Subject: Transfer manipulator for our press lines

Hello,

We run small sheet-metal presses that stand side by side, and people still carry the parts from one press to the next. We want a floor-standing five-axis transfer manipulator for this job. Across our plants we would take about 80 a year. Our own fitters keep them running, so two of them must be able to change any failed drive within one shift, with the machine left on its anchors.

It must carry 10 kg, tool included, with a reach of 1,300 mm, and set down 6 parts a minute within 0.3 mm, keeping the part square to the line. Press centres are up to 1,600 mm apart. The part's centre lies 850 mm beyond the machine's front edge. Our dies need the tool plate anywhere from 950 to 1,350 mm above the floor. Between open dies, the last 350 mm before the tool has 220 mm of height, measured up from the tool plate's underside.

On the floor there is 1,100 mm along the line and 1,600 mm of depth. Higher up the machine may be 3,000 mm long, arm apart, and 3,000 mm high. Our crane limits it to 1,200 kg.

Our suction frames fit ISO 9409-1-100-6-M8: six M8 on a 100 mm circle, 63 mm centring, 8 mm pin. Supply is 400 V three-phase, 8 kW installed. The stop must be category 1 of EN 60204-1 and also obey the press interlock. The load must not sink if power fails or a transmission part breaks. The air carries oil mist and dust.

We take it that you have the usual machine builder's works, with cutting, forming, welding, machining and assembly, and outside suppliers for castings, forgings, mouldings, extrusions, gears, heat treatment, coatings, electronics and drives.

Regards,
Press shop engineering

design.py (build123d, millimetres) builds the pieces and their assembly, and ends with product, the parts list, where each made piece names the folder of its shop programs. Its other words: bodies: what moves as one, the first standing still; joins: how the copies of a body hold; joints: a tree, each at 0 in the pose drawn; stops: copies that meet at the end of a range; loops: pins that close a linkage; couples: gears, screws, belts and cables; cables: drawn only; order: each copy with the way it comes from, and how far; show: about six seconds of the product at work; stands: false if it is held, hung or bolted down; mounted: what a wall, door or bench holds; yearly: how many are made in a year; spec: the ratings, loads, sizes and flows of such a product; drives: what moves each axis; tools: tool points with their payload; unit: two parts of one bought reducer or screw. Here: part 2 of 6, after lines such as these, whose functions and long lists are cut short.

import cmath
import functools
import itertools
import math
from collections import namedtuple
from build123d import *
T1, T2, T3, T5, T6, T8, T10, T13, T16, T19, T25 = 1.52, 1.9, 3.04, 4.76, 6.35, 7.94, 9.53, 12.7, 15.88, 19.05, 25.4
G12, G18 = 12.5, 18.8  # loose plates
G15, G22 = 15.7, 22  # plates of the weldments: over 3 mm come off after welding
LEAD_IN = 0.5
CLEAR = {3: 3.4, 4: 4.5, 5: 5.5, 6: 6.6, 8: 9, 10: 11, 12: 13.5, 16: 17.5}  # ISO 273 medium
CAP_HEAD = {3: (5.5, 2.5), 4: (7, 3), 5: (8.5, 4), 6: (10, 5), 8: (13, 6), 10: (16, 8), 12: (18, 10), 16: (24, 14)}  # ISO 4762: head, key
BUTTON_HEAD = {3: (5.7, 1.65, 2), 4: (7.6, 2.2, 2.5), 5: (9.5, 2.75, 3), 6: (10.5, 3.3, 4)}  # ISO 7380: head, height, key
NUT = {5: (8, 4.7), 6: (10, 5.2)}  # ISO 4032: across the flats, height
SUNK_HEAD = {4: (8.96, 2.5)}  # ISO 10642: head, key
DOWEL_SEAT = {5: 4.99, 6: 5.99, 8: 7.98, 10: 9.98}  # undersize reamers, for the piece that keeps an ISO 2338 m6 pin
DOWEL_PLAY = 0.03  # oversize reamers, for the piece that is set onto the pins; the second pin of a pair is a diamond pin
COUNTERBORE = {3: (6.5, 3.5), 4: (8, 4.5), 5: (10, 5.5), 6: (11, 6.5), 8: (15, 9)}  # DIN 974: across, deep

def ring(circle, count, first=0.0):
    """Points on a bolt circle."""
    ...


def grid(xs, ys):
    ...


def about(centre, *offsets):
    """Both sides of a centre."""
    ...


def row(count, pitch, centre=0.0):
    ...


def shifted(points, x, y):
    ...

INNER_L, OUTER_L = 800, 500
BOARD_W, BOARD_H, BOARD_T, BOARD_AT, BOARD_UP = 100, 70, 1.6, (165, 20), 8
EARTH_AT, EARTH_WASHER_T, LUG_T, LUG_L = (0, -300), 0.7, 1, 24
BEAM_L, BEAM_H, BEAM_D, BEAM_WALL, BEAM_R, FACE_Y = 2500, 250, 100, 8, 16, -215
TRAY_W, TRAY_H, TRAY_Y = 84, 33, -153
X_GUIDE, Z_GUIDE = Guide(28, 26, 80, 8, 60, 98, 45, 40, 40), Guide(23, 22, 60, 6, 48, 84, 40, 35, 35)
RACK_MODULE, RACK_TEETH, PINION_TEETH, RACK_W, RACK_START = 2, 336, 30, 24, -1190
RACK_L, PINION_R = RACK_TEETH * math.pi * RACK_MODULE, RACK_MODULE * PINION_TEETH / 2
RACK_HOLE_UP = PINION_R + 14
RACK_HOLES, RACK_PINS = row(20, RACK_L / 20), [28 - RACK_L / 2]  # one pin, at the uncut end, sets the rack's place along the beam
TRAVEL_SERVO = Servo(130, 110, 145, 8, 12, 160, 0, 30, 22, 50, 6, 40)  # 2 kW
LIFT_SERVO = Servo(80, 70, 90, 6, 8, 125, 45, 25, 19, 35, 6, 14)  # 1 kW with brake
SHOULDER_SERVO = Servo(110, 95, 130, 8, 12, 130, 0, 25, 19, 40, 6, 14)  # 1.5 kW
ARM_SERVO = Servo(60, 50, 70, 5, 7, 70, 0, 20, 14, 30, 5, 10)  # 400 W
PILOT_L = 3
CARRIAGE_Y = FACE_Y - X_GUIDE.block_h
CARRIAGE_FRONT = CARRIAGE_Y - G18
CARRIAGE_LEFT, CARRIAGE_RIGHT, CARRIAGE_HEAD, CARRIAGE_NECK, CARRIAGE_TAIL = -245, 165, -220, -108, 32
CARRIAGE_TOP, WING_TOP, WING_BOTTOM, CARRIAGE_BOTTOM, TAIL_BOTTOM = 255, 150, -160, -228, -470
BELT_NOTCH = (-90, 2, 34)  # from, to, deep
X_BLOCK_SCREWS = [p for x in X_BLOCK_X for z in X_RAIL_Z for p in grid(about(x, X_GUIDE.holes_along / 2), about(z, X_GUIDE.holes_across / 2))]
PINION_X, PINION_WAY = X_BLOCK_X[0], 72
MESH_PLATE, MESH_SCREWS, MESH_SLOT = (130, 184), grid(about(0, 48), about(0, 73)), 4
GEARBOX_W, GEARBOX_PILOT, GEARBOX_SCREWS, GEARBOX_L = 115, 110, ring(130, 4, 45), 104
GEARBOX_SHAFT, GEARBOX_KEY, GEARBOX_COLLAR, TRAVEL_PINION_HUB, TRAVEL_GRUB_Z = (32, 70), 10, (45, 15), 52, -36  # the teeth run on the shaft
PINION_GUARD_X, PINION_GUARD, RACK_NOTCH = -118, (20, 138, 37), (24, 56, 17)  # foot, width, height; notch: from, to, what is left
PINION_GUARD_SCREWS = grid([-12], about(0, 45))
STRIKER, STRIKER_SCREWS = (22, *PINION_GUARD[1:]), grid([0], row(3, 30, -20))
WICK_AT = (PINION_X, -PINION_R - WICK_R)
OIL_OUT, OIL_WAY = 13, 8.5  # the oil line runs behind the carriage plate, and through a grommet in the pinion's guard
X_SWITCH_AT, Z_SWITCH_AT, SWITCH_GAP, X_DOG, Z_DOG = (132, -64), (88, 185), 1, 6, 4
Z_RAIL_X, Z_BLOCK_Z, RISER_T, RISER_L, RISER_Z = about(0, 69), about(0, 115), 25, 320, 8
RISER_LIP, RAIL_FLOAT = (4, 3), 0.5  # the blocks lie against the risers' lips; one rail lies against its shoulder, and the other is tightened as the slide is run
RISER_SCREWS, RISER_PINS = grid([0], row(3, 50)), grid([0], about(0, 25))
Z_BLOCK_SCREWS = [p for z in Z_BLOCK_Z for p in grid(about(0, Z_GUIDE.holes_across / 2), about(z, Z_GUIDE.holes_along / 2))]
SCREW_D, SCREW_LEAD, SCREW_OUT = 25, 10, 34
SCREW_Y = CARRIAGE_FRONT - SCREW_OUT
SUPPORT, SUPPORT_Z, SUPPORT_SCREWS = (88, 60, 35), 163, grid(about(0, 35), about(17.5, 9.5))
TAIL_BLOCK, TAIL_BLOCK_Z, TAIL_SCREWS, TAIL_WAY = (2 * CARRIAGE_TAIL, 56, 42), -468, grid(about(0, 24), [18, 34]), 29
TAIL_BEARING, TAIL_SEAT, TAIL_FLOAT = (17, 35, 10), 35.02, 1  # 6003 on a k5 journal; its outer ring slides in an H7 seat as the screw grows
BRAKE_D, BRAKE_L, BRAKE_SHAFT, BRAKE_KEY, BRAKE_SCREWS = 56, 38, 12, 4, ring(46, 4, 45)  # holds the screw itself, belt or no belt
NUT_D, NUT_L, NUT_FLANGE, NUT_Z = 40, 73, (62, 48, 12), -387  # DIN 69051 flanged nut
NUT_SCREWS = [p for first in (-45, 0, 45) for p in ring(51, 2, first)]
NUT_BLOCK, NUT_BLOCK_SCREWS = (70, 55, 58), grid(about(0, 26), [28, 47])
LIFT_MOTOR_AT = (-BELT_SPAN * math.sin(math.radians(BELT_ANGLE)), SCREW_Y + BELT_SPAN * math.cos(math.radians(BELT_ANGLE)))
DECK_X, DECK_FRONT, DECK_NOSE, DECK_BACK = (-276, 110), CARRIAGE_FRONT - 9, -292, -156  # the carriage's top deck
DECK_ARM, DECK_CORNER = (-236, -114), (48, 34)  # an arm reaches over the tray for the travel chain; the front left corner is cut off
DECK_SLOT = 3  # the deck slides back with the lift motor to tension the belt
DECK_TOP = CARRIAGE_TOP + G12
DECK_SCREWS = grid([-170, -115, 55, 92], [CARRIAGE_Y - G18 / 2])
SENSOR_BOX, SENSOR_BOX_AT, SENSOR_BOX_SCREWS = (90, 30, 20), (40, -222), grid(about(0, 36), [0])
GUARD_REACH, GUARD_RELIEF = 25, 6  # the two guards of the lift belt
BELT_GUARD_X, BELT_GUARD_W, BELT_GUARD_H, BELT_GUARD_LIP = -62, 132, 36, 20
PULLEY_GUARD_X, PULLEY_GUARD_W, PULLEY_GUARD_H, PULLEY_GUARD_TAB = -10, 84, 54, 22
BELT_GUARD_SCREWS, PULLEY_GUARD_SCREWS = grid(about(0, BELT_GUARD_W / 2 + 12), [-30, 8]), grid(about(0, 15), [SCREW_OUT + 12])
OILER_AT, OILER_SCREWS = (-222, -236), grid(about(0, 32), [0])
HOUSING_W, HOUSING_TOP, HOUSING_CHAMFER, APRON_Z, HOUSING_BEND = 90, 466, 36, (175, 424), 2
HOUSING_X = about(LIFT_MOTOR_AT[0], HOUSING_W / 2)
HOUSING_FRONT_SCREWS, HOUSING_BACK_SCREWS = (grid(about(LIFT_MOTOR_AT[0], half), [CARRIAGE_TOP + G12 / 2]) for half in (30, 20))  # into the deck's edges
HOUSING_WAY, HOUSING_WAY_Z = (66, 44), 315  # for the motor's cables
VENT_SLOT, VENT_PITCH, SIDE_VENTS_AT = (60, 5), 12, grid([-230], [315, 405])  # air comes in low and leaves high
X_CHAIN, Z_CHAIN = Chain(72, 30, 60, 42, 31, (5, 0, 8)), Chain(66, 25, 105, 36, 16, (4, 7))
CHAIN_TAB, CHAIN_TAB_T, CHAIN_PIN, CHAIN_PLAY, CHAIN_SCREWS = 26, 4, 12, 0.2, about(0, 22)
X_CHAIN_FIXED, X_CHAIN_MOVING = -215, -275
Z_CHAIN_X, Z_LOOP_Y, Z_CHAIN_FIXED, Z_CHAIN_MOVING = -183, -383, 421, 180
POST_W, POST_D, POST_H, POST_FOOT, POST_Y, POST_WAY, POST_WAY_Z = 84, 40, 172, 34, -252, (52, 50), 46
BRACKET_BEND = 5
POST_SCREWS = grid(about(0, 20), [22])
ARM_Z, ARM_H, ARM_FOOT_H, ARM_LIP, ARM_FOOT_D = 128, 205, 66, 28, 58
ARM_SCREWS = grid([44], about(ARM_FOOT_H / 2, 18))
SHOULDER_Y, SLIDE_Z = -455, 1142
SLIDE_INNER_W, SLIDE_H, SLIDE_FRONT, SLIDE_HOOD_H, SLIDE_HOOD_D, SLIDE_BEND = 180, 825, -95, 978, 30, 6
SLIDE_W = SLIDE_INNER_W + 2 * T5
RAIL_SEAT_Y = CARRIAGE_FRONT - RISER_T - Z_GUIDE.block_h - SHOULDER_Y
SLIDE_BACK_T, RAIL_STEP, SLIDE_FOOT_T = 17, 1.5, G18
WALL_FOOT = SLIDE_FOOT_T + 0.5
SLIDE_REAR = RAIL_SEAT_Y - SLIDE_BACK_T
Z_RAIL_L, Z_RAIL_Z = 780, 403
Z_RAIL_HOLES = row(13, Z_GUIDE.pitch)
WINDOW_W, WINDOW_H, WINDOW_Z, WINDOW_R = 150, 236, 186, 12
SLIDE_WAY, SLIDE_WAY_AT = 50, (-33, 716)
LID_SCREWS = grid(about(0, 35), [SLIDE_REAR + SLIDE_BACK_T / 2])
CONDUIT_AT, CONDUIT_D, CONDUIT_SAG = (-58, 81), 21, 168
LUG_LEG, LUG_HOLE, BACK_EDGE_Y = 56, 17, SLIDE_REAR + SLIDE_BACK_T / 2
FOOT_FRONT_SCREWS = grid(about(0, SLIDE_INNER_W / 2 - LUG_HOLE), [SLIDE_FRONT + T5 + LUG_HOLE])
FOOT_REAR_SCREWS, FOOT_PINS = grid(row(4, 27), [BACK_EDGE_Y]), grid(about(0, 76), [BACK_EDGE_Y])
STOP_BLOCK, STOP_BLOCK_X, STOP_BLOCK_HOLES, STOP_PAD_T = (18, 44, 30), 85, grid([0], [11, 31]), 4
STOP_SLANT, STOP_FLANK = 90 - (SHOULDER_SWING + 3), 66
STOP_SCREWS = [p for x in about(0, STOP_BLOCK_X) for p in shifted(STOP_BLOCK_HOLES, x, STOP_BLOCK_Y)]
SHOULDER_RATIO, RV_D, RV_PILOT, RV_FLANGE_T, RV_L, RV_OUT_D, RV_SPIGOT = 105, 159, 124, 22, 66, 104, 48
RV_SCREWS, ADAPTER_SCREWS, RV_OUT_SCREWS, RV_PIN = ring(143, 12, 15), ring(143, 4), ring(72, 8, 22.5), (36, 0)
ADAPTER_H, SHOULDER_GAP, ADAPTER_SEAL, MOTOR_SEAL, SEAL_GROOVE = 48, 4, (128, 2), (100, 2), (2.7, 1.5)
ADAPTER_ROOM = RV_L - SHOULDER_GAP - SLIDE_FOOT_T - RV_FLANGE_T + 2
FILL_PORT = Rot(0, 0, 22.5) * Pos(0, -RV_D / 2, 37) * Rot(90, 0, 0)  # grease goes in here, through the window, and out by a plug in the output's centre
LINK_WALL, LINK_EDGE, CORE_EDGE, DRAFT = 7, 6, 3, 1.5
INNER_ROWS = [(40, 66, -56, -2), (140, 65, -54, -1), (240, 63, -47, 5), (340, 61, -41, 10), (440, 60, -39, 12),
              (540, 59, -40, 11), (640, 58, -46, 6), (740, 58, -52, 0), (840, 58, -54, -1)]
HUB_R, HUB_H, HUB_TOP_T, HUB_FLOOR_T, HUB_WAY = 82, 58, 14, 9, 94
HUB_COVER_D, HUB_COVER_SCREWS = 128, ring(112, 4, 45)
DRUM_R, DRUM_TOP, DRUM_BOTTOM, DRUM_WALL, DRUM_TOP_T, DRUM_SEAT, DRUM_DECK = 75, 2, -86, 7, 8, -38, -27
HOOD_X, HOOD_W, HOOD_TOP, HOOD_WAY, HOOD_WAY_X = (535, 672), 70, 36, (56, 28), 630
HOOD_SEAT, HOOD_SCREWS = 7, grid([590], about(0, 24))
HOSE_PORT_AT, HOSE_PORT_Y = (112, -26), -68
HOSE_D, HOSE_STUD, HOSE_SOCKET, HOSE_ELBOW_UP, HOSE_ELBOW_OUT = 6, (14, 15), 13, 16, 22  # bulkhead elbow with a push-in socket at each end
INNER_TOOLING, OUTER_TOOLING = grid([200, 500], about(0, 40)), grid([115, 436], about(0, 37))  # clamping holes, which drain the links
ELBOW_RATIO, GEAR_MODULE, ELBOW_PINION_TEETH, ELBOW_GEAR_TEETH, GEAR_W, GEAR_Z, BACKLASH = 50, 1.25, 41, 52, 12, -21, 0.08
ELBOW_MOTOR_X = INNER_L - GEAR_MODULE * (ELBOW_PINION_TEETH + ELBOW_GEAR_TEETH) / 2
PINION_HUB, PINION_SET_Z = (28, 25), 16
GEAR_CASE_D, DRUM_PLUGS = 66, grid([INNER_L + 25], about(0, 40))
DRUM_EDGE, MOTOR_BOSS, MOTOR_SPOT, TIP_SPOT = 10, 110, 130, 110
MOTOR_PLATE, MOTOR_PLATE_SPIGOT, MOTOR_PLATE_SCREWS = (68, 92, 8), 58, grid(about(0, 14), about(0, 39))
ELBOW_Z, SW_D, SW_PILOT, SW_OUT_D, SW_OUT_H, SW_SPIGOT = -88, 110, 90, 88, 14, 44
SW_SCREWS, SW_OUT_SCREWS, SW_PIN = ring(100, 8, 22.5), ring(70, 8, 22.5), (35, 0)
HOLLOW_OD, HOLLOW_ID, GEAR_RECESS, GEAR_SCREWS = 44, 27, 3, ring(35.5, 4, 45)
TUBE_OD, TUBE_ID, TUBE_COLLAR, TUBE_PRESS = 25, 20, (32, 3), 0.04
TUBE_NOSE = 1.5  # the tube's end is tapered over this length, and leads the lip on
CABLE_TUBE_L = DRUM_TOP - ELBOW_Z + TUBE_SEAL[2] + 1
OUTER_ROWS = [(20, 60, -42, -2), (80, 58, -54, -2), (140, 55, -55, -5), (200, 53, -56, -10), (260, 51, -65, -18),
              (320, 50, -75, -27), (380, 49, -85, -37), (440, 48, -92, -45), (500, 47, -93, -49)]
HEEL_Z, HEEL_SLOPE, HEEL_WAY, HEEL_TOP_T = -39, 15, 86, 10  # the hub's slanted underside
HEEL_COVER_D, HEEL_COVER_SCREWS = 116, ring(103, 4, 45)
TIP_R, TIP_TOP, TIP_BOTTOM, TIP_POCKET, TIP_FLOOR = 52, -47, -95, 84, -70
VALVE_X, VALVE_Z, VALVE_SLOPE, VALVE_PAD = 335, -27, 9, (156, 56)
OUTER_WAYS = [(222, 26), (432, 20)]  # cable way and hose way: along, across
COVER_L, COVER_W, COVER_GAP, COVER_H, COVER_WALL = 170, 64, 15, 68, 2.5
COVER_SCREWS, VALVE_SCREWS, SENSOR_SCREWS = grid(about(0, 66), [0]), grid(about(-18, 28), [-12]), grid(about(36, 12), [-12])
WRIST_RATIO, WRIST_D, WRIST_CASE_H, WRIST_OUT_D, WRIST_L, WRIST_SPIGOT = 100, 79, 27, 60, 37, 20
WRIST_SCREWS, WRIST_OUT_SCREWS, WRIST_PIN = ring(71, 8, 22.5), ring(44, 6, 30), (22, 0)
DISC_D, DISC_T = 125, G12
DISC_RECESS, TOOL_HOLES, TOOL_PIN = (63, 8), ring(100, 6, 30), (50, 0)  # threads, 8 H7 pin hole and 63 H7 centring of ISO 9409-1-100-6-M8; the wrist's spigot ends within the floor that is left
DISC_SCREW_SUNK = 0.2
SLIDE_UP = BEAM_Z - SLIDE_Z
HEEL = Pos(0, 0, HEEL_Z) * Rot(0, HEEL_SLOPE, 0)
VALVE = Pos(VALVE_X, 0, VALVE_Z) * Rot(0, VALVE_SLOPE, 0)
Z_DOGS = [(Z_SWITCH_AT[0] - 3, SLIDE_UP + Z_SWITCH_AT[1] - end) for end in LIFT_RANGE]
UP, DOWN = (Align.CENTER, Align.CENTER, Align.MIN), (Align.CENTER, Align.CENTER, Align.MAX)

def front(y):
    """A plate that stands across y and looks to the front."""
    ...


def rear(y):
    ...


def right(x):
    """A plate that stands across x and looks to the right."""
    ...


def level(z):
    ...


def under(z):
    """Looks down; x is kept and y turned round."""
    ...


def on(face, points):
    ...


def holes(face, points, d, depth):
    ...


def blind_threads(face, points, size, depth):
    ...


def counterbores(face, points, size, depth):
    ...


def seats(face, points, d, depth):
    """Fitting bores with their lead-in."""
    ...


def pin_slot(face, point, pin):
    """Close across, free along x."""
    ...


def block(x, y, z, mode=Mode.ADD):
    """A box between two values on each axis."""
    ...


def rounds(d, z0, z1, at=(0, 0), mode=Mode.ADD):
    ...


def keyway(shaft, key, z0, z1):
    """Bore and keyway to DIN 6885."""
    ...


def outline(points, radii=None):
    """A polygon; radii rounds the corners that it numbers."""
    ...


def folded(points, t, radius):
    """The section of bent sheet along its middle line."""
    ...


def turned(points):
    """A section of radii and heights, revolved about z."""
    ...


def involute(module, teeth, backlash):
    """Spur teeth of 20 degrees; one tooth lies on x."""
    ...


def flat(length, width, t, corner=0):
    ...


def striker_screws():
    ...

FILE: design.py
def make_carriage_plate():
    notch_left, notch_right, notch_h = *BELT_NOTCH[:2], CARRIAGE_TOP - BELT_NOTCH[2]
    corners = [(CARRIAGE_LEFT, WING_BOTTOM), (CARRIAGE_NECK, WING_BOTTOM), (CARRIAGE_NECK, CARRIAGE_BOTTOM), (-CARRIAGE_TAIL, CARRIAGE_BOTTOM),
               (-CARRIAGE_TAIL, TAIL_BOTTOM), (CARRIAGE_TAIL, TAIL_BOTTOM), (CARRIAGE_TAIL, CARRIAGE_BOTTOM), (CARRIAGE_RIGHT, CARRIAGE_BOTTOM),
               (CARRIAGE_RIGHT, CARRIAGE_TOP), (notch_right, CARRIAGE_TOP), (notch_right, notch_h), (notch_left, notch_h), (notch_left, CARRIAGE_TOP),
               (CARRIAGE_HEAD, CARRIAGE_TOP), (CARRIAGE_HEAD, WING_TOP), (CARRIAGE_LEFT, WING_TOP)]
    face = level(G18)
    with BuildPart() as part:
        extrude(outline(corners, dict.fromkeys((0, 1, 2, 3, 6, 7, 10, 11, 14, 15), 10)), G18)
        holes(face, [(PINION_X, 0)], PINION_WAY, G18)
        counterbores(face, X_BLOCK_SCREWS + striker_screws(), X_GUIDE.screw, G18)
        holes(face, [WICK_AT], 8, G18)
        holes(face, shifted(MESH_SCREWS, PINION_X, 0) + shifted(SUPPORT_SCREWS, 0, SUPPORT_Z) + [p for x in Z_RAIL_X for p in shifted(RISER_SCREWS, x, RISER_Z)], 8, G18)
        seats(face, [p for x in Z_RAIL_X for p in shifted(RISER_PINS, x, RISER_Z)], DOWEL_SEAT[5], G18)
        holes(face, shifted(PINION_GUARD_SCREWS, PINION_GUARD_X, 0), 5, G18)
        holes(face, shifted(TAIL_SCREWS, 0, TAIL_BLOCK_Z), 6, G18)
        holes(face, [X_SWITCH_AT, Z_SWITCH_AT], 12, G18)  # M12 x 1
        blind_threads(rear(CARRIAGE_TOP), [(-x, CARRIAGE_Y - y) for x, y in DECK_SCREWS], 8, 16)
    return part.part


def make_mesh_plate():
    with BuildPart() as part:
        with BuildSketch():
            RectangleRounded(*MESH_PLATE, 6)
            with Locations(*MESH_SCREWS):
                SlotCenterToCenter(MESH_SLOT, CLEAR[8], rotation=90, mode=Mode.SUBTRACT)
        extrude(amount=G12)
        seats(level(G12), [(0, 0)], GEARBOX_PILOT, G12)
        counterbores(under(0), GEARBOX_SCREWS, 8, G12)
    return part.part


def make_pinion_guard():  # shuts the gap between carriage and beam on the pinion's inner side
    (foot, width, height), (low, high, kept) = PINION_GUARD, RACK_NOTCH
    with BuildPart() as part:
        extrude(Plane.XZ * folded([(foot, T2 / 2), (0, T2 / 2), (0, height)], T2, 2), width / 2, both=True)
        block(about(0, T2), (low, high), (kept, height), Mode.SUBTRACT)
        holes(level(T2), [(-x, z) for x, z in PINION_GUARD_SCREWS], CLEAR[5], T2)
        holes(right(T2 / 2), [(WICK_AT[1], OIL_OUT)], OIL_WAY, T2)
    return part.part


def make_striker():
    (length, _, height), (low, high, kept) = STRIKER, RACK_NOTCH
    with BuildPart() as part:
        Box(*STRIKER, align=UP)
        block(about(0, length / 2), (low, high), (kept, height), Mode.SUBTRACT)
        blind_threads(under(0), [(x, -z) for x, z in STRIKER_SCREWS], 8, 18)
    return part.part


def make_riser():
    with BuildPart() as part:
        Box(Z_GUIDE.block_w, RISER_L, RISER_T, align=UP)
        block((Z_GUIDE.block_w / 2, Z_GUIDE.block_w / 2 + RISER_LIP[0]), about(0, RISER_L / 2), (0, RISER_T + RISER_LIP[1]))
        counterbores(level(RISER_T), RISER_SCREWS, 8, RISER_T)
        counterbores(under(0), Z_BLOCK_SCREWS, Z_GUIDE.screw, RISER_T)
        seats(under(0), RISER_PINS, 5 + DOWEL_PLAY, RISER_T)
    return part.part


def make_tail_block():
    width, depth, height = TAIL_BLOCK
    with BuildPart() as part:
        block(about(0, width / 2), (SCREW_OUT - depth, SCREW_OUT), (0, height))
        seats(under(0), [(0, 0)], TAIL_SEAT, TAIL_BEARING[2] + 2 * TAIL_FLOAT)
        holes(level(height), [(0, 0)], TAIL_WAY, height)
        blind_threads(under(0), BRAKE_SCREWS, 4, 8)
        counterbores(front(SCREW_OUT - depth), TAIL_SCREWS, 6, depth)
    return part.part


def nut_block_face():
    return RAIL_SEAT_Y + RAIL_STEP + SHOULDER_Y - SCREW_Y


def make_nut_block():
    width, depth, height = NUT_BLOCK
    with BuildPart() as part:
        block(about(0, width / 2), (nut_block_face(), nut_block_face() + depth), (0, height))
        seats(under(0), [(0, 0)], NUT_D, height)
        blind_threads(under(0), NUT_SCREWS, 6, 15)
        blind_threads(front(nut_block_face()), NUT_BLOCK_SCREWS, 8, 14)
    return part.part


def make_carriage_deck():
    face, (x0, x1), (arm_x, arm_y), (along, across) = level(G12), DECK_X, DECK_ARM, DECK_CORNER
    corners = [(x0, arm_y), (x0, DECK_NOSE + across), (x0 + along, DECK_NOSE), (HOUSING_X[1], DECK_NOSE), (HOUSING_X[1], DECK_FRONT),
               (x1, DECK_FRONT), (x1, DECK_BACK), (arm_x, DECK_BACK), (arm_x, arm_y)]
    with BuildPart() as part:
        with BuildSketch():
            add(outline(corners, dict.fromkeys((0, 1, 2, 5, 6, 7, 8), 6)))
            with Locations(*DECK_SCREWS):
                SlotCenterToCenter(DECK_SLOT, CLEAR[8], rotation=90, mode=Mode.SUBTRACT)
        extrude(amount=G12)
        seats(face, [LIFT_MOTOR_AT], LIFT_SERVO.pilot, G12)
        holes(face, shifted(ring(LIFT_SERVO.circle, 4, 45), *LIFT_MOTOR_AT), LIFT_SERVO.screw, G12)
        holes(face, shifted(POST_SCREWS, Z_CHAIN_X, POST_Y), 6, G12)
        holes(face, grid([X_CHAIN_MOVING + CHAIN_TAB / 2], [TRAY_Y + y for y in CHAIN_SCREWS]) + shifted(OILER_SCREWS, *OILER_AT) + shifted(SENSOR_BOX_SCREWS, *SENSOR_BOX_AT), 5, G12)
        holes(face, shifted(BELT_GUARD_SCREWS, BELT_GUARD_X, LIFT_MOTOR_AT[1]) + shifted(PULLEY_GUARD_SCREWS, PULLEY_GUARD_X, SCREW_Y), 5, G12)
        blind_threads(front(DECK_NOSE), [(x, z - CARRIAGE_TOP) for x, z in HOUSING_FRONT_SCREWS], 5, 10)
        blind_threads(rear(DECK_BACK), [(-x, z - CARRIAGE_TOP) for x, z in HOUSING_BACK_SCREWS], 5, 10)
    return part.part


def make_belt_guard():  # hangs under the deck round the motor's pulley
    wall, lip, floor, end = (BELT_GUARD_W - T1) / 2, BELT_GUARD_W / 2 + BELT_GUARD_LIP, T1 / 2 - BELT_GUARD_H, GUARD_REACH - GUARD_RELIEF
    with BuildPart() as part:
        extrude(front(end) * folded([(-lip, -T1 / 2), (-wall, -T1 / 2), (-wall, floor), (wall, floor), (wall, -T1 / 2), (lip, -T1 / 2)], T1, 2),
                LIFT_MOTOR_AT[1] + end - CARRIAGE_Y - DECK_SLOT, dir=(0, -1, 0))
        extrude(Plane.YZ * folded([(end, floor), (GUARD_REACH, floor), (GUARD_REACH, -2)], T1, 2), BELT_GUARD_W / 2 - GUARD_RELIEF, both=True)
        holes(level(0), BELT_GUARD_SCREWS, CLEAR[5], T1)
    return part.part


def make_pulley_guard():  # reaches from the deck over the screw's pulley
    half, wall, end = PULLEY_GUARD_W / 2, (PULLEY_GUARD_W - T1) / 2, GUARD_REACH - GUARD_RELIEF
    with BuildPart() as part:
        extrude(front(-end) * folded([(-wall, -PULLEY_GUARD_H), (-wall, T1 / 2), (wall, T1 / 2), (wall, -PULLEY_GUARD_H)], T1, 2), end + DECK_FRONT - SCREW_Y - 2, dir=(0, 1, 0))
        block((-half, GUARD_RELIEF - half), (DECK_NOSE - SCREW_Y - 4, SCREW_OUT), (-PULLEY_GUARD_H, T1), Mode.SUBTRACT)  # the belt passes here, behind the housing's front
        extrude(Plane.YZ * folded([(SCREW_OUT + PULLEY_GUARD_TAB, T1 / 2), (-GUARD_REACH, T1 / 2), (-GUARD_REACH, -PULLEY_GUARD_H)], T1, 2), half - GUARD_RELIEF, both=True)
        holes(level(T1), PULLEY_GUARD_SCREWS, CLEAR[5], T1)
    return part.part


def housing_profile(foot, back, out=0.0):
    """Front, chamfer and top, seen from the side; out is measured from their inner faces."""
    face, top, chamfer_l = DECK_NOSE - out, HOUSING_TOP + out, HOUSING_CHAMFER + out * (1 - math.tan(math.radians(22.5)))
    return [(face, foot), (face, top - chamfer_l), (face + chamfer_l, top), (back, top)]


def make_housing_front():
    (x0, x1), (low, high) = HOUSING_X, APRON_Z
    with BuildPart() as part:
        extrude(Plane.YZ.offset(x0) * folded(housing_profile(low, DECK_BACK + T2, T2 / 2), T2, HOUSING_BEND), HOUSING_W, dir=(1, 0, 0))
        extrude(front(DECK_NOSE) * outline([(CARRIAGE_HEAD, low), (x0, low), (x0, high), (CARRIAGE_HEAD, high)], {0: 6, 3: 3}), T2, dir=(0, -1, 0))
        holes(front(DECK_NOSE - T2), HOUSING_FRONT_SCREWS, CLEAR[5], T2)
    return part.part


def make_housing_side():
    foot = DECK_TOP + 0.5
    with BuildPart() as part:
        with BuildSketch():
            add(outline([(DECK_BACK, foot), *reversed(housing_profile(foot, DECK_BACK))], dict.fromkeys((2, 3), HOUSING_BEND + 1)))
            with Locations(*SIDE_VENTS_AT), GridLocations(0, VENT_PITCH, 1, 5):
                SlotOverall(*VENT_SLOT, mode=Mode.SUBTRACT)
        extrude(amount=T2)
    return part.part


def make_housing_back():
    with BuildPart() as part:
        block(HOUSING_X, (CARRIAGE_TOP - 3, HOUSING_TOP), (0, T2))
        with BuildSketch(), Locations((LIFT_MOTOR_AT[0], HOUSING_WAY_Z)):
            RectangleRounded(*HOUSING_WAY, 8)
        extrude(amount=T2, mode=Mode.SUBTRACT)
        holes(level(T2), HOUSING_BACK_SCREWS, CLEAR[5], T2)
    return part.part


def make_chain_post():
    edge, web, relief = (POST_W - T5) / 2, HOUSING_X[0] - Z_CHAIN_X - 1, 12
    with BuildPart() as part:
        extrude(Plane.XY.offset(relief) * folded([(-edge, -POST_D), (-edge, -T5 / 2), (web, -T5 / 2)], T5, BRACKET_BEND), POST_H - relief, dir=(0, 0, 1))
        extrude(Plane.YZ * folded([(-T5 / 2, relief), (-T5 / 2, T5 / 2), (POST_FOOT, T5 / 2)], T5, BRACKET_BEND), POST_W / 2 - 11, both=True)
        with BuildSketch(Plane.XZ), Locations((0, POST_WAY_Z)):
            RectangleRounded(*POST_WAY, 6)
        extrude(amount=T5, mode=Mode.SUBTRACT)
        holes(level(T5), POST_SCREWS, CLEAR[6], T5)
        holes(front(-T5), grid(CHAIN_SCREWS, [Z_CHAIN_FIXED - CHAIN_TAB / 2 - DECK_TOP]), CLEAR[5], T5)
    return part.part


# ======== Slide
ARM_Y = Z_LOOP_Y - Z_CHAIN.radius - Z_CHAIN.height / 2 - 9


def chain_arm_holes():
    return shifted(ARM_SCREWS, ARM_Y - SHOULDER_Y, SLIDE_UP + ARM_Z)


def make_slide_front():
    edge, face, back = (SLIDE_W - T5) / 2, SLIDE_FRONT + T5 / 2, SLIDE_FRONT + SLIDE_HOOD_D
    with BuildPart() as part:
        extrude(Plane.XY.offset(WALL_FOOT) * folded([(-edge, back), (-edge, face), (edge, face), (edge, back)], T5, SLIDE_BEND), SLIDE_HOOD_H - WALL_FOOT, dir=(0, 0, 1))
        with BuildSketch(Plane.XZ.offset(-SLIDE_FRONT)), Locations((0, WINDOW_Z)):
            RectangleRounded(WINDOW_W, WINDOW_H, WINDOW_R)
        extrude(amount=-T5, mode=Mode.SUBTRACT)
    return part.part


def make_slide_right_side():
    with BuildPart() as part:
        block((SLIDE_FRONT + SLIDE_HOOD_D, RAIL_SEAT_Y - 10), (WALL_FOOT, SLIDE_H), (0, T5))
    return part.part


def make_slide_left_side():
    with BuildPart() as part:
        add(make_slide_right_side())
        holes(level(T5), [SLIDE_WAY_AT], SLIDE_WAY, T5)
        holes(level(T5), chain_arm_holes(), CLEAR[6], T5)
    return part.part


def nut_block_threads():
    return shifted(NUT_BLOCK_SCREWS, 0, SLIDE_UP + NUT_Z)


def make_slide_back():
    thick, shoulder = SLIDE_BACK_T + RAIL_STEP, Z_RAIL_X[1] - Z_GUIDE.width / 2
    with BuildPart() as part:
        block(about(0, SLIDE_INNER_W / 2), (SLIDE_FOOT_T, SLIDE_H), (0, SLIDE_BACK_T))
        block((-shoulder, shoulder - RAIL_FLOAT), (SLIDE_FOOT_T, SLIDE_H), (0, thick))
        holes(level(SLIDE_BACK_T), grid(Z_RAIL_X, [Z_RAIL_Z + z for z in Z_RAIL_HOLES]), Z_GUIDE.screw, SLIDE_BACK_T)
        holes(level(SLIDE_BACK_T), [(-x, z) for x, z in Z_DOGS], Z_DOG, SLIDE_BACK_T)
        holes(level(thick), nut_block_threads(), CLEAR[8], thick)
        blind_threads(rear(SLIDE_H), [(x, y - SLIDE_REAR) for x, y in LID_SCREWS], 6, 12)
        blind_threads(front(SLIDE_FOOT_T), [(x, y - SLIDE_REAR) for x, y in FOOT_REAR_SCREWS], 8, 18)
        seats(front(SLIDE_FOOT_T), [(x, y - SLIDE_REAR) for x, y in FOOT_PINS], 8 + DOWEL_PLAY, 13)
        with Locations(*on(front(SLIDE_FOOT_T + 13), [(x, y - SLIDE_REAR) for x, y in FOOT_PINS])):
            Cone(0, 3.9, 2.3, align=DOWN, mode=Mode.SUBTRACT)  # the drill's point
    return part.part


def make_foot_lug():
    with BuildPart() as part:
        extrude(outline([(0, 0), (LUG_LEG - 8, 0), (LUG_LEG - 8, 8), (8, LUG_LEG - 8), (0, LUG_LEG - 8)], {0: SLIDE_BEND + 1}), G15)
        holes(level(G15), [(LUG_HOLE, LUG_HOLE)], 8, G15)
    return part.part


def make_slide_foot():
    half, back, top = SLIDE_W / 2, RAIL_SEAT_Y - 0.5, level(SLIDE_FOOT_T)
    with BuildPart() as part:
        extrude(outline([(-half, SLIDE_FRONT), (half, SLIDE_FRONT), (half, back), (-half, back)], {0: SLIDE_BEND + T5, 1: SLIDE_BEND + T5, 2: 4, 3: 4}), SLIDE_FOOT_T)
        seats(top, [(0, 0)], RV_PILOT, SLIDE_FOOT_T)
        counterbores(under(0), RV_SCREWS, 6, SLIDE_FOOT_T)
        counterbores(under(0), [(x, -y) for x, y in FOOT_FRONT_SCREWS], 8, SLIDE_FOOT_T)
        holes(top, FOOT_REAR_SCREWS, CLEAR[8], SLIDE_FOOT_T)
        seats(top, FOOT_PINS, DOWEL_SEAT[8], SLIDE_FOOT_T)
        holes(top, STOP_SCREWS, 10, SLIDE_FOOT_T)
        holes(top, [CONDUIT_AT], 25, SLIDE_FOOT_T)  # M25 x 1.5
    return part.part


def make_shoulder_stop():  # the left one is turned over
    width, length, height = STOP_BLOCK
    half, fall = width / 2, width / 2 * math.tan(math.radians(STOP_SLANT))
    with BuildPart() as part:
        extrude(outline([(-half, fall), (half, -fall), (half, length), (-half, length)]), height / 2, both=True)
        holes(level(height / 2), STOP_BLOCK_HOLES, CLEAR[10], height)
    return part.part


def make_slide_lid():
    half, nose, back = SLIDE_W / 2, SLIDE_FRONT + T5 + 1, RAIL_SEAT_Y
    neck, step = SLIDE_INNER_W / 2 - 1, SLIDE_FRONT + SLIDE_HOOD_D + 6
    with BuildPart() as part:
        extrude(outline([(-neck, nose), (neck, nose), (neck, step), (half, step), (half, back), (-half, back), (-half, step), (-neck, step)], {0: 6, 1: 6, 4: 4, 5: 4}), T3)
        holes(level(T3), LID_SCREWS, CLEAR[6], T3)
    return part.part


def make_chain_arm():
    lip, wall = Z_CHAIN_X - POST_W / 2 + T5 / 2, -SLIDE_W / 2 - T5 / 2
    inner = Z_CHAIN_X + Z_CHAIN.width / 2
    with BuildPart() as part:
        extrude(folded([(lip, ARM_LIP), (lip, -T5 / 2), (wall, -T5 / 2), (wall, ARM_FOOT_D)], T5, BRACKET_BEND), ARM_H, dir=(0, 0, 1))
        extrude(Plane.XZ * outline([(inner, ARM_H), (inner, ARM_FOOT_H + 36), (inner + 24, ARM_FOOT_H), (0, ARM_FOOT_H), (0, ARM_H)]), 2 * ARM_FOOT_D, both=True, mode=Mode.SUBTRACT)
        holes(right(-SLIDE_W / 2), ARM_SCREWS, CLEAR[6], T5)
        holes(front(-T5), grid([Z_CHAIN_X + x for x in CHAIN_SCREWS], [Z_CHAIN_MOVING - CHAIN_TAB / 2 - ARM_Z]), CLEAR[5], T5)
    return part.part


def make_shoulder_adapter():
    r, seat, pilot, room = RV_D / 2, RV_PILOT / 2, SHOULDER_SERVO.pilot / 2, ADAPTER_ROOM
    groove, upper, (wide, deep) = ADAPTER_SEAL[0] / 2, MOTOR_SEAL[0] / 2, SEAL_GROOVE
    with BuildPart() as part:
        turned([(seat + LEAD_IN, 0), (groove, 0), (groove, deep), (groove + wide, deep), (groove + wide, 0), (r, 0), (r, ADAPTER_H - 1), (r - 1, ADAPTER_H),
                (upper + wide, ADAPTER_H), (upper + wide, ADAPTER_H - deep), (upper, ADAPTER_H - deep), (upper, ADAPTER_H),
                (pilot + LEAD_IN, ADAPTER_H), (pilot, ADAPTER_H - LEAD_IN), (pilot, room), (seat, room), (seat, LEAD_IN)])
        counterbores(level(ADAPTER_H), ADAPTER_SCREWS, 6, ADAPTER_H)
        blind_threads(level(ADAPTER_H), ring(SHOULDER_SERVO.circle, 4, 45), SHOULDER_SERVO.screw, 16)
        holes(FILL_PORT, [(0, 0)], 8, 12)
        holes(FILL_PORT, [(0, 0)], 6.8, r - pilot + 1)
    return part.part


# ======== Links: sand castings, parted at y = 0
def link_body(rows, wall=0.0):
    """The lofted arm, or with a wall the room inside it. Top and underside fall away from the parting by the draft."""
    with BuildPart() as part:
        for x, half, low, high in rows:
            half, low, high = half - wall, low + wall, high - wall
            fall = half * math.tan(math.radians(DRAFT))
            corners = [(-half, low + fall), (0, low), (half, low + fall), (half, high - fall), (0, high), (-half, high - fall)]
            with BuildSketch(Plane.YZ.offset(x)):
                add(outline(corners, dict.fromkeys((0, 2, 3, 5), LINK_EDGE - wall / 3)))
        loft()
    return part.part


def between(shape, x0, x1):
    with BuildPart() as part:
        add(shape)
        block((x0, x1), about(0, 200), about(0, 200), Mode.INTERSECT)
    return part.part


def chamber(d, z0, z1, x=0):
    """A round cored room with soft edges."""
    with BuildPart() as part:
        rounds(d, z0, z1, (x, 0))
        fillet(part.edges().filter_by(GeomType.CIRCLE), CORE_EDGE)
    return part.part


@functools.cache
def inner_body():
    with BuildPart() as part:
        add(between(link_body(INNER_ROWS), 0, INNER_L - 10))
        with Locations(front(HOSE_PORT_Y) * Pos(*HOSE_PORT_AT)):
            Cone(13, 11, 6, align=DOWN)
    return part.part


@functools.cache
def inner_room():
    """The two cored hollows: hub and cable way; gear case and the drum's skirt."""
    skirt = 2 * (DRUM_R - DRUM_WALL)
    with BuildPart() as room:
        add(between(link_body(INNER_ROWS, LINK_WALL), 60, ELBOW_MOTOR_X - GEAR_CASE_D / 2 - LINK_WALL - 2))
        add(chamber(2 * (HUB_R - LINK_WALL), HUB_FLOOR_T - HUB_H, -HUB_TOP_T - 2))
        rounds(RV_SPIGOT - 8, -HUB_TOP_T - 2, 0)
        add(chamber(skirt, DRUM_DECK, DRUM_TOP - DRUM_TOP_T, INNER_L))
        add(chamber(GEAR_CASE_D, DRUM_DECK, DRUM_TOP - DRUM_TOP_T, ELBOW_MOTOR_X))
        add(chamber(skirt, DRUM_BOTTOM - 10, DRUM_SEAT - 2, INNER_L))
        rounds(SW_PILOT - 6, DRUM_SEAT - 2, DRUM_DECK, (INNER_L, 0))
        with BuildSketch(Plane.XY.offset(-15)), Locations((HOOD_WAY_X, 0)):
            SlotOverall(*HOOD_WAY)
        extrude(amount=55)
    return room.part


def elbow_drum(bottom):
    with BuildPart() as part:
        rounds(2 * DRUM_R, bottom, DRUM_TOP, (INNER_L, 0))
        fillet(part.edges().group_by(Axis.Z)[-1], DRUM_EDGE)
    return part.part


def make_inner_link():
    elbow, motor = [(INNER_L, 0)], [(ELBOW_MOTOR_X, 0)]
    with BuildPart() as part:
        add(inner_body())
        rounds(2 * HUB_R, -HUB_H, 0)
        add(elbow_drum(DRUM_BOTTOM))
        rounds(MOTOR_BOSS, DRUM_TOP - DRUM_TOP_T, DRUM_TOP, motor[0])
        add(inner_room(), mode=Mode.SUBTRACT)
        # shoulder hub
        holes(under(-HUB_H), [(0, 0)], HUB_WAY, HUB_H - HUB_TOP_T)
        seats(level(0), [(0, 0)], RV_SPIGOT, HUB_TOP_T)
        holes(level(0), RV_OUT_SCREWS, CLEAR[10], HUB_TOP_T)
        pin_slot(level(0), RV_PIN, 8)
        holes(under(-HUB_H), HUB_COVER_SCREWS, 5, HUB_FLOOR_T)
        # elbow drum
        holes(under(DRUM_SEAT - 2), elbow, SW_D + 4, 2)
        seats(under(DRUM_SEAT), elbow, SW_PILOT, DRUM_DECK - DRUM_SEAT)
        holes(under(DRUM_SEAT), shifted(SW_SCREWS, INNER_L, 0), 5, DRUM_DECK - DRUM_SEAT)
        seats(level(DRUM_TOP), elbow, TUBE_OD, DRUM_TOP_T)
        holes(level(DRUM_TOP), DRUM_PLUGS, 8, DRUM_TOP_T)
        # seats of the motor plate, the hood and the hose elbow
        holes(level(DRUM_TOP + 6), motor, MOTOR_SPOT, 6)
        seats(level(DRUM_TOP), motor, MOTOR_PLATE_SPIGOT, DRUM_TOP_T + 2)
        blind_threads(level(DRUM_TOP), shifted(MOTOR_PLATE_SCREWS, ELBOW_MOTOR_X, 0), 5, 10)
        holes(level(HOOD_SEAT + 6), HOOD_SCREWS, 12, 6)
        holes(level(HOOD_SEAT), HOOD_SCREWS, 4, 14)
        holes(front(HOSE_PORT_Y), [HOSE_PORT_AT], HOSE_STUD[0], 14)  # M14 x 1
        holes(level(20), INNER_TOOLING, CLEAR[6], 90)
    return part.part


@functools.cache
def outer_body():
    return link_body(OUTER_ROWS)


@functools.cache
def outer_room():
    with BuildPart() as hub:
        add(chamber(2 * (DRUM_R - 15), -70, -HEEL_TOP_T - 2, 8))
        split(bisect_by=Plane(HEEL).offset(8), keep=Keep.TOP)
    with BuildPart() as room:
        add(hub.part)
        add(between(link_body(OUTER_ROWS, LINK_WALL), 50, OUTER_L - TIP_R - 2))
        (cable_x, cable_d), (hose_x, hose_d) = OUTER_WAYS
        rounds(cable_d, -35, 20, (cable_x, 0))
        rounds(hose_d, -120, -15, (hose_x, 0))
    return room.part

def make_outer_link():
    tip = [(OUTER_L, 0)]
    with BuildPart() as part:
        add(outer_body())
        rounds(2 * DRUM_R, -70, 0)
        with Locations(HEEL):
            Cylinder(DRUM_R + 25, 70, align=DOWN, mode=Mode.SUBTRACT)
        rounds(2 * TIP_R, TIP_BOTTOM, TIP_TOP, tip[0])
        with BuildSketch(Plane(VALVE)):
            SlotOverall(*VALVE_PAD)
        extrude(amount=-7)
        add(outer_room(), mode=Mode.SUBTRACT)
        # elbow hub
        holes(level(-HEEL_TOP_T), [(0, 0)], HEEL_WAY, 60)
        seats(level(0), [(0, 0)], SW_SPIGOT, HEEL_TOP_T)
        holes(level(0), SW_OUT_SCREWS, CLEAR[6], HEEL_TOP_T)
        pin_slot(level(0), SW_PIN, 6)
        holes(HEEL * under(0), HEEL_COVER_SCREWS, 4, 9)
        holes(level(0), OUTER_TOOLING, CLEAR[6], 110)
        # valve pad
        holes(VALVE, COVER_SCREWS + VALVE_SCREWS + SENSOR_SCREWS, 4, 13)
        # wrist
        holes(level(0), tip, TIP_SPOT, -TIP_TOP)
        holes(level(0), tip, TIP_POCKET, -TIP_FLOOR)
        seats(level(TIP_FLOOR), tip, ARM_SERVO.pilot, TIP_FLOOR - TIP_BOTTOM)
        seats(under(TIP_BOTTOM), tip, ARM_SERVO.pilot, 1)
        blind_threads(level(TIP_FLOOR), shifted(ring(ARM_SERVO.circle, 4, 45), OUTER_L, 0), ARM_SERVO.screw, 11)
        blind_threads(under(TIP_BOTTOM), shifted(WRIST_SCREWS, OUTER_L, 0), 4, 10)
    return part.part


def make_hub_cover():
    with BuildPart() as part:
        Cylinder(HUB_COVER_D / 2, T5, align=UP)
        holes(level(T5), HUB_COVER_SCREWS, CLEAR[5], T5)
        holes(level(T5), [(0, 0)], 25, T5)  # M25 x 1.5
    return part.part


def make_heel_cover():
    with BuildPart() as part:
        Cylinder(HEEL_COVER_D / 2, T1, align=UP)
        holes(level(T1), HEEL_COVER_SCREWS, CLEAR[4], T1)
    return part.part


def make_motor_plate():
    length, width, thick = MOTOR_PLATE
    with BuildPart() as part:
        with BuildSketch():
            RectangleRounded(length, width, 5)
        extrude(amount=thick)
        rounds(MOTOR_PLATE_SPIGOT - 0.02, -PILOT_L, 0)
        chamfer(part.edges().group_by(Axis.Z)[0], LEAD_IN)
        seats(level(thick), [(0, 0)], ARM_SERVO.pilot, thick + PILOT_L)
        holes(level(thick), ring(ARM_SERVO.circle, 4, 45), ARM_SERVO.screw, thick)
        holes(level(thick), MOTOR_PLATE_SCREWS, CLEAR[5], thick)
    return part.part


def make_elbow_pinion():
    hub, height = PINION_HUB
    with BuildPart() as part:
        extrude(involute(GEAR_MODULE, ELBOW_PINION_TEETH, BACKLASH), GEAR_W, dir=(0, 0, 1))
        rounds(hub, 0, height)
        keyway(ARM_SERVO.shaft, ARM_SERVO.key, 0, height)
        seats(level(height), [(0, 0)], ARM_SERVO.shaft, 1)
        holes(rear(hub / 2), [(0, PINION_SET_Z)], 4, hub / 2)
    return part.part


def make_elbow_gear():
    with BuildPart() as part:
        extrude(involute(GEAR_MODULE, ELBOW_GEAR_TEETH, BACKLASH), GEAR_W, dir=(0, 0, 1))
        holes(level(GEAR_W), [(0, 0)], HOLLOW_ID, GEAR_W)
        seats(under(0), [(0, 0)], HOLLOW_OD, GEAR_RECESS)
        counterbores(level(GEAR_W), GEAR_SCREWS, 3, GEAR_W)
    return part.part


def make_cable_tube():
    (collar, collar_t), length = TUBE_COLLAR, CABLE_TUBE_L
    seat, shank, bore = (TUBE_OD + TUBE_PRESS) / 2, TUBE_OD / 2 - 0.5, TUBE_ID / 2
    with BuildPart() as part:
        turned([(bore, 3 - length), (shank - LEAD_IN - 0.5, -length), (shank - LEAD_IN, -length), (shank, TUBE_NOSE - length), (shank, -DRUM_TOP_T - 1), (seat, -DRUM_TOP_T), (seat, 0),
                (collar / 2, 0), (collar / 2, collar_t), (bore + 1.5, collar_t), (bore, collar_t - 1.5)])
    return part.part


def make_cable_hood():
    (x0, x1), wall = HOOD_X, 2.5
    side = [(x0, -5), (x1, -5), (x1, HOOD_TOP), (x0 + 62, HOOD_TOP - 5), (x0, 15)]
    hollow = [(x0 + wall, -6), (x1 + 1, -6), (x1 + 1, HOOD_TOP - wall), (x0 + 62, HOOD_TOP - 5 - wall), (x0 + wall, 15 - wall)]
    with BuildPart() as part:
        extrude(Plane.XZ * outline(side, {3: 60}), HOOD_W / 2, both=True)
        fillet([e for e in part.edges() if abs(abs(e.center().Y) - HOOD_W / 2) < 0.1 and e.center().Z > 18 and e.center().X < x1 - 1], 3)
        extrude(Plane.XZ * outline(hollow, {3: 60}), HOOD_W / 2 - wall, both=True, mode=Mode.SUBTRACT)
        add(level(0.8) * inner_body(), mode=Mode.SUBTRACT)
        for spot in HOOD_SCREWS:
            rounds(11, HOOD_SEAT, HOOD_TOP - 9, spot)
        holes(level(HOOD_TOP), HOOD_SCREWS, CLEAR[4], HOOD_TOP)
        holes(level(HOOD_TOP), HOOD_SCREWS, COUNTERBORE[4][0], HOOD_TOP - HOOD_SEAT - 10)
    return part.part


def make_valve_cover():
    half, wall, nose = COVER_L / 2, COVER_WALL, 12
    side = [(-half, COVER_GAP), (half, COVER_GAP), (half, COVER_H), (-half + 62, COVER_H), (-half, COVER_H - nose)]
    hollow = [(wall - half, 0), (half - wall, 0), (half - wall, COVER_H - wall), (-half + 62, COVER_H - wall), (wall - half, COVER_H - nose - wall + 0.5)]
    with BuildPart() as part:
        extrude(Plane.XZ * outline(side, {2: 12, 3: 30}), COVER_W / 2, both=True)
        extrude(Plane.XZ * outline(hollow, {2: 12 - wall, 3: 30 - wall}), COVER_W / 2 - wall, both=True, mode=Mode.SUBTRACT)
        for spot, top in zip(COVER_SCREWS, (COVER_H - nose + 2.5, COVER_H - 1)):
            rounds(12, 0, top, spot)
        holes(level(COVER_H), COVER_SCREWS, CLEAR[4], COVER_H)
        holes(level(COVER_H), COVER_SCREWS, COUNTERBORE[4][0], COVER_H - 42)
    return part.part


def make_tool_disc():
    r, bore, (recess, deep), sink = DISC_D / 2, WRIST_SPIGOT / 2, DISC_RECESS, SUNK_HEAD[4][0] + 2 * DISC_SCREW_SUNK
    with BuildPart() as part:
        turned([(bore, 0), (r - LEAD_IN, 0), (r, LEAD_IN), (r, DISC_T - LEAD_IN), (r - LEAD_IN, DISC_T), (bore + LEAD_IN, DISC_T), (bore, DISC_T - LEAD_IN)])
        seats(under(0), [(0, 0)], recess, deep)
        holes(under(deep), WRIST_OUT_SCREWS, CLEAR[4], DISC_T)
        with Locations(*on(under(deep), WRIST_OUT_SCREWS)):
            Cone(CLEAR[4] / 2, sink / 2, (sink - CLEAR[4]) / 2, align=DOWN, mode=Mode.SUBTRACT)
        holes(under(0), TOOL_HOLES, 8, DISC_T)
        seats(under(0), [TOOL_PIN], 8, DISC_T)
        pin_slot(level(DISC_T), WRIST_PIN, 5)
    return part.part


# ======== Bought: fasteners
@functools.cache
def make_screw(standard, size, length):
    r = size / 2
    shank = [(0, -length), (r - 0.4, -length), (r, 0.4 - length), (r, 0)]
    with BuildPart() as part:
        if standard == "ISO4762":
            (head, key), height = CAP_HEAD[size], size
            turned(shank + [(head / 2, 0), (head / 2, 0.9 * height), (head / 2 - 0.1 * height, height), (0, height)])
        elif standard == "ISO7380":
            head, height, key = BUTTON_HEAD[size]
            turned(shank + [(head / 2, 0), (head / 2, 0.15 * height), (0.38 * head, 0.65 * height), (0.7 * key, height), (0, height)])
        elif standard == "ISO10642":
            (head, key), height = SUNK_HEAD[size], 0
            turned(shank[:-1] + [(r, r - head / 2), (head / 2, 0), (0, 0)])
        else:
            height, key = 0, size / 2
            turned(shank + [(0, 0)])
        with BuildSketch(Plane.XY.offset(height)):
            RegularPolygon(key / 2, 6, major_radius=False)
        extrude(amount=-0.5 * (height or size), mode=Mode.SUBTRACT)
    return part.part


@functools.cache
def make_dowel(d, length):
    r, lead = d / 2, d / 10
    with BuildPart() as part:
        turned([(0, 0), (r - lead, 0), (r, lead), (r, length - lead), (r - lead, length), (0, length)])
    return part.part


def make_diamond_pin(d, length, head):
    """The head locates along x only."""
    with BuildPart() as part:
        add(make_dowel(d, length))
        for turn in (*about(0, 40), *about(180, 40)):
            with Locations(level(length) * Rot(0, 0, turn) * Pos(0, 0.37 * d + d / 2)):
                Box(2 * d, d, head, align=DOWN, mode=Mode.SUBTRACT)
    return part.part


def make_ring(bore, outside, height):
    with BuildPart() as part:
        rounds(outside, 0, height)
        rounds(bore, 0, height, mode=Mode.SUBTRACT)
    return part.part


def make_o_ring(bore, cord):
    with BuildPart() as part:
        Torus((bore + cord) / 2, cord / 2)
    return part.part


def hexagon(across, z0, z1):
    with BuildPart(mode=Mode.PRIVATE) as part:
        with BuildSketch(Plane.XY.offset(z0)):
            RegularPolygon(across / 2, 6, major_radius=False)
        extrude(amount=z1 - z0)
    add(part.part)


def make_thin_nut(thread, across, height):
    with BuildPart() as part:
        hexagon(across, 0, height)
        rounds(thread, 0, height, mode=Mode.SUBTRACT)
    return part.part


def make_nut(size):
    return make_thin_nut(size, *NUT[size])


def make_earth_washer():
    with BuildPart() as part:
        rounds(11, 0, EARTH_WASHER_T)
        rounds(6.4, 0, EARTH_WASHER_T, mode=Mode.SUBTRACT)
        with PolarLocations(5.5, 12):
            Box(2.4, 0.8, EARTH_WASHER_T, align=UP, mode=Mode.SUBTRACT)
    return part.part


def make_earth_lug():
    with BuildPart() as part:
        rounds(11, 0, LUG_T)
        block(about(0, 2.5), (0, LUG_L - 8), (0, LUG_T))
        with Locations(front(LUG_L) * Pos(0, 3)):
            Cylinder(3, 10, align=UP)
            Cylinder(2, 9, align=UP, mode=Mode.SUBTRACT)
        rounds(6.5, 0, LUG_T, mode=Mode.SUBTRACT)
    return part.part


def make_spacer():
    with BuildPart() as part:
        hexagon(5.5, 0, BOARD_UP)
        rounds(3, -6, 0)
        rounds(3, 2, BOARD_UP, mode=Mode.SUBTRACT)
    return part.part


# ======== Bought: servo motors; the flange's face is z = 0 and the shaft points down
def servo_section(s):
    with BuildSketch() as section:
        RectangleRounded(s.flange, s.flange, s.flange / 12)
        with PolarLocations(s.circle / 2 + 10, 4, 45):
            SlotCenterToCenter(20, CAP_HEAD[s.screw][0] + 2, mode=Mode.SUBTRACT)
    return section.sketch


def plug_height(s):
    return s.body - 0.2 * s.flange


def make_servo_case(s):
    with BuildPart() as part:
        add(flat(s.flange, s.flange, s.plate, s.flange / 9))
        extrude(servo_section(s), s.body, dir=(0, 0, 1))
        rounds(s.pilot - 0.02, -PILOT_L, 0)
        with Locations(right(s.flange / 2) * Pos(0, plug_height(s))):
            Box(0.3 * s.flange, 0.3 * s.flange, 3, align=UP)
            Cylinder(0.13 * s.flange, s.plug, align=UP)
        holes(level(s.plate), ring(s.circle, 4, 45), CLEAR[s.screw], s.plate)
        rounds(0.85 * s.flange, s.plate + 2, s.body - 10, mode=Mode.SUBTRACT)
        rounds(s.shaft + 0.06, -PILOT_L, s.body, mode=Mode.SUBTRACT)
    return part.part


def make_servo_stator(s):
    with BuildPart() as part:
        rounds(0.85 * s.flange, s.plate + 10, s.body - 18)
        rounds(0.75 * s.flange, s.plate + 4, s.body - 12)  # winding heads
        rounds(0.5 * s.flange + 1, 0, s.body, mode=Mode.SUBTRACT)
    return part.part


def make_servo_rotor(s):
    with BuildPart() as part:
        rounds(s.shaft, -s.shaft_l, s.body + s.brake + 6)
        rounds(s.shaft + 6, s.plate + 2.05, s.body - 10.05)
        rounds(0.5 * s.flange, s.plate + 10, s.body - 18)
        rounds(0.5 * s.flange, s.body + s.brake + 6, s.body + s.brake + 8)  # code disc
        block((0, s.shaft / 2 + 0.4 * s.key), about(0, s.key / 2), (2 - s.shaft_l, -PILOT_L - 5))
        if s is SHOULDER_SERVO:
            rounds(6, -s.shaft_l, 16 - s.shaft_l, mode=Mode.SUBTRACT)
    return part.part


def make_servo_brake(s):
    with BuildPart() as part:
        extrude(Plane.XY.offset(s.body) * servo_section(s), s.brake, dir=(0, 0, 1))
        rounds(s.shaft + 0.06, s.body, s.body + s.brake, mode=Mode.SUBTRACT)
        rounds(0.7 * s.flange, s.body + 4, s.body + 12, mode=Mode.SUBTRACT)
    return part.part


def make_servo_encoder(s):
    z = s.body + s.brake
    with BuildPart() as part:
        if s is TRAVEL_SERVO or s is SHOULDER_SERVO:
            rounds(0.75 * s.flange, z, z + s.cap)
            chamfer(part.edges().group_by(Axis.Z)[-1], 4)
        else:
            extrude(Plane.XY.offset(z) * servo_section(s), s.cap, dir=(0, 0, 1))
        with Locations(right(0.3 * s.flange) * Pos(0, z + s.cap / 2)):
            Cylinder(0.36 * s.cap, 0.2 * s.flange + 0.6 * s.plug, align=UP)
        rounds(0.55 * s.flange, z, z + s.cap - 5, mode=Mode.SUBTRACT)
    return part.part


# ======== Bought: guides, rack and gearbox
def rail_section(g, play=0.0):
    half, top = g.width / 2 + play, g.height + play
    side = [(half, 0), (half, 0.28 * top), (half - 3, 0.42 * top), (half - 3, 0.56 * top), (half, 0.7 * top), (half, top - 1.5), (half - 1.5, top)]
    return outline(side + [(-y, z) for y, z in reversed(side)])


def make_rail(g, length, spots):
    with BuildPart() as part:
        extrude(Plane.YZ * rail_section(g), length / 2, both=True)
        holes(level(g.height), grid(spots, [0]), g.screw + 1, g.height)
        holes(level(g.height), grid(spots, [0]), CAP_HEAD[g.screw][0] + 1, g.screw + 3)
    return part.part


def block_holes(g):
    return grid(about(0, g.holes_along / 2), about(0, g.holes_across / 2))


def make_guide_block(g):
    with BuildPart() as part:
        block(about(0, 0.36 * g.block_l), about(0, g.block_w / 2), (6, g.block_h))
        block(about(0, g.block_l / 2), about(0, g.block_w / 2 - 1), (6, g.block_h - 1))  # end caps with wipers
        extrude(Plane.YZ * rail_section(g, 0.04), g.block_l, both=True, mode=Mode.SUBTRACT)
        holes(level(g.block_h), block_holes(g), g.screw, g.screw + 2)
    return part.part


def make_rack():
    pitch, lean = math.pi * RACK_MODULE, math.tan(math.radians(20))
    half = lambda up: pitch / 4 - 0.05 + up * lean
    tip, root, back = -RACK_MODULE, 1.25 * RACK_MODULE, RACK_W - RACK_MODULE
    teeth = [(x + side * half(up), PINION_R + up) for x in row(RACK_TEETH, pitch) for side, up in ((-1, root), (-1, tip), (1, tip), (1, root))]
    with BuildPart() as part:
        extrude(outline([(-RACK_L / 2, PINION_R + root), *teeth, (RACK_L / 2, PINION_R + root), (RACK_L / 2, PINION_R + back), (-RACK_L / 2, PINION_R + back)]), RACK_W, dir=(0, 0, 1))
        counterbores(level(RACK_W), grid(RACK_HOLES, [RACK_HOLE_UP]), 6, RACK_W)
        holes(level(RACK_W), grid(RACK_PINS, [RACK_HOLE_UP]), 6, RACK_W)
    return part.part


GEARBOX_Y = CARRIAGE_FRONT - G12
PINION_TIP = GEARBOX_Y - FACE_Y + 3


def make_travel_pinion():
    with BuildPart() as part:
        extrude(Plane.XY.offset(PINION_TIP) * involute(RACK_MODULE, PINION_TEETH, 0.1), RACK_W, dir=(0, 0, 1))
        rounds(TRAVEL_PINION_HUB, PINION_TIP, -GEARBOX_COLLAR[1])
        keyway(GEARBOX_SHAFT[0], GEARBOX_KEY, PINION_TIP, 0)
        holes(rear(TRAVEL_PINION_HUB / 2), [(0, TRAVEL_GRUB_Z)], 8, TRAVEL_PINION_HUB / 2)
    return part.part
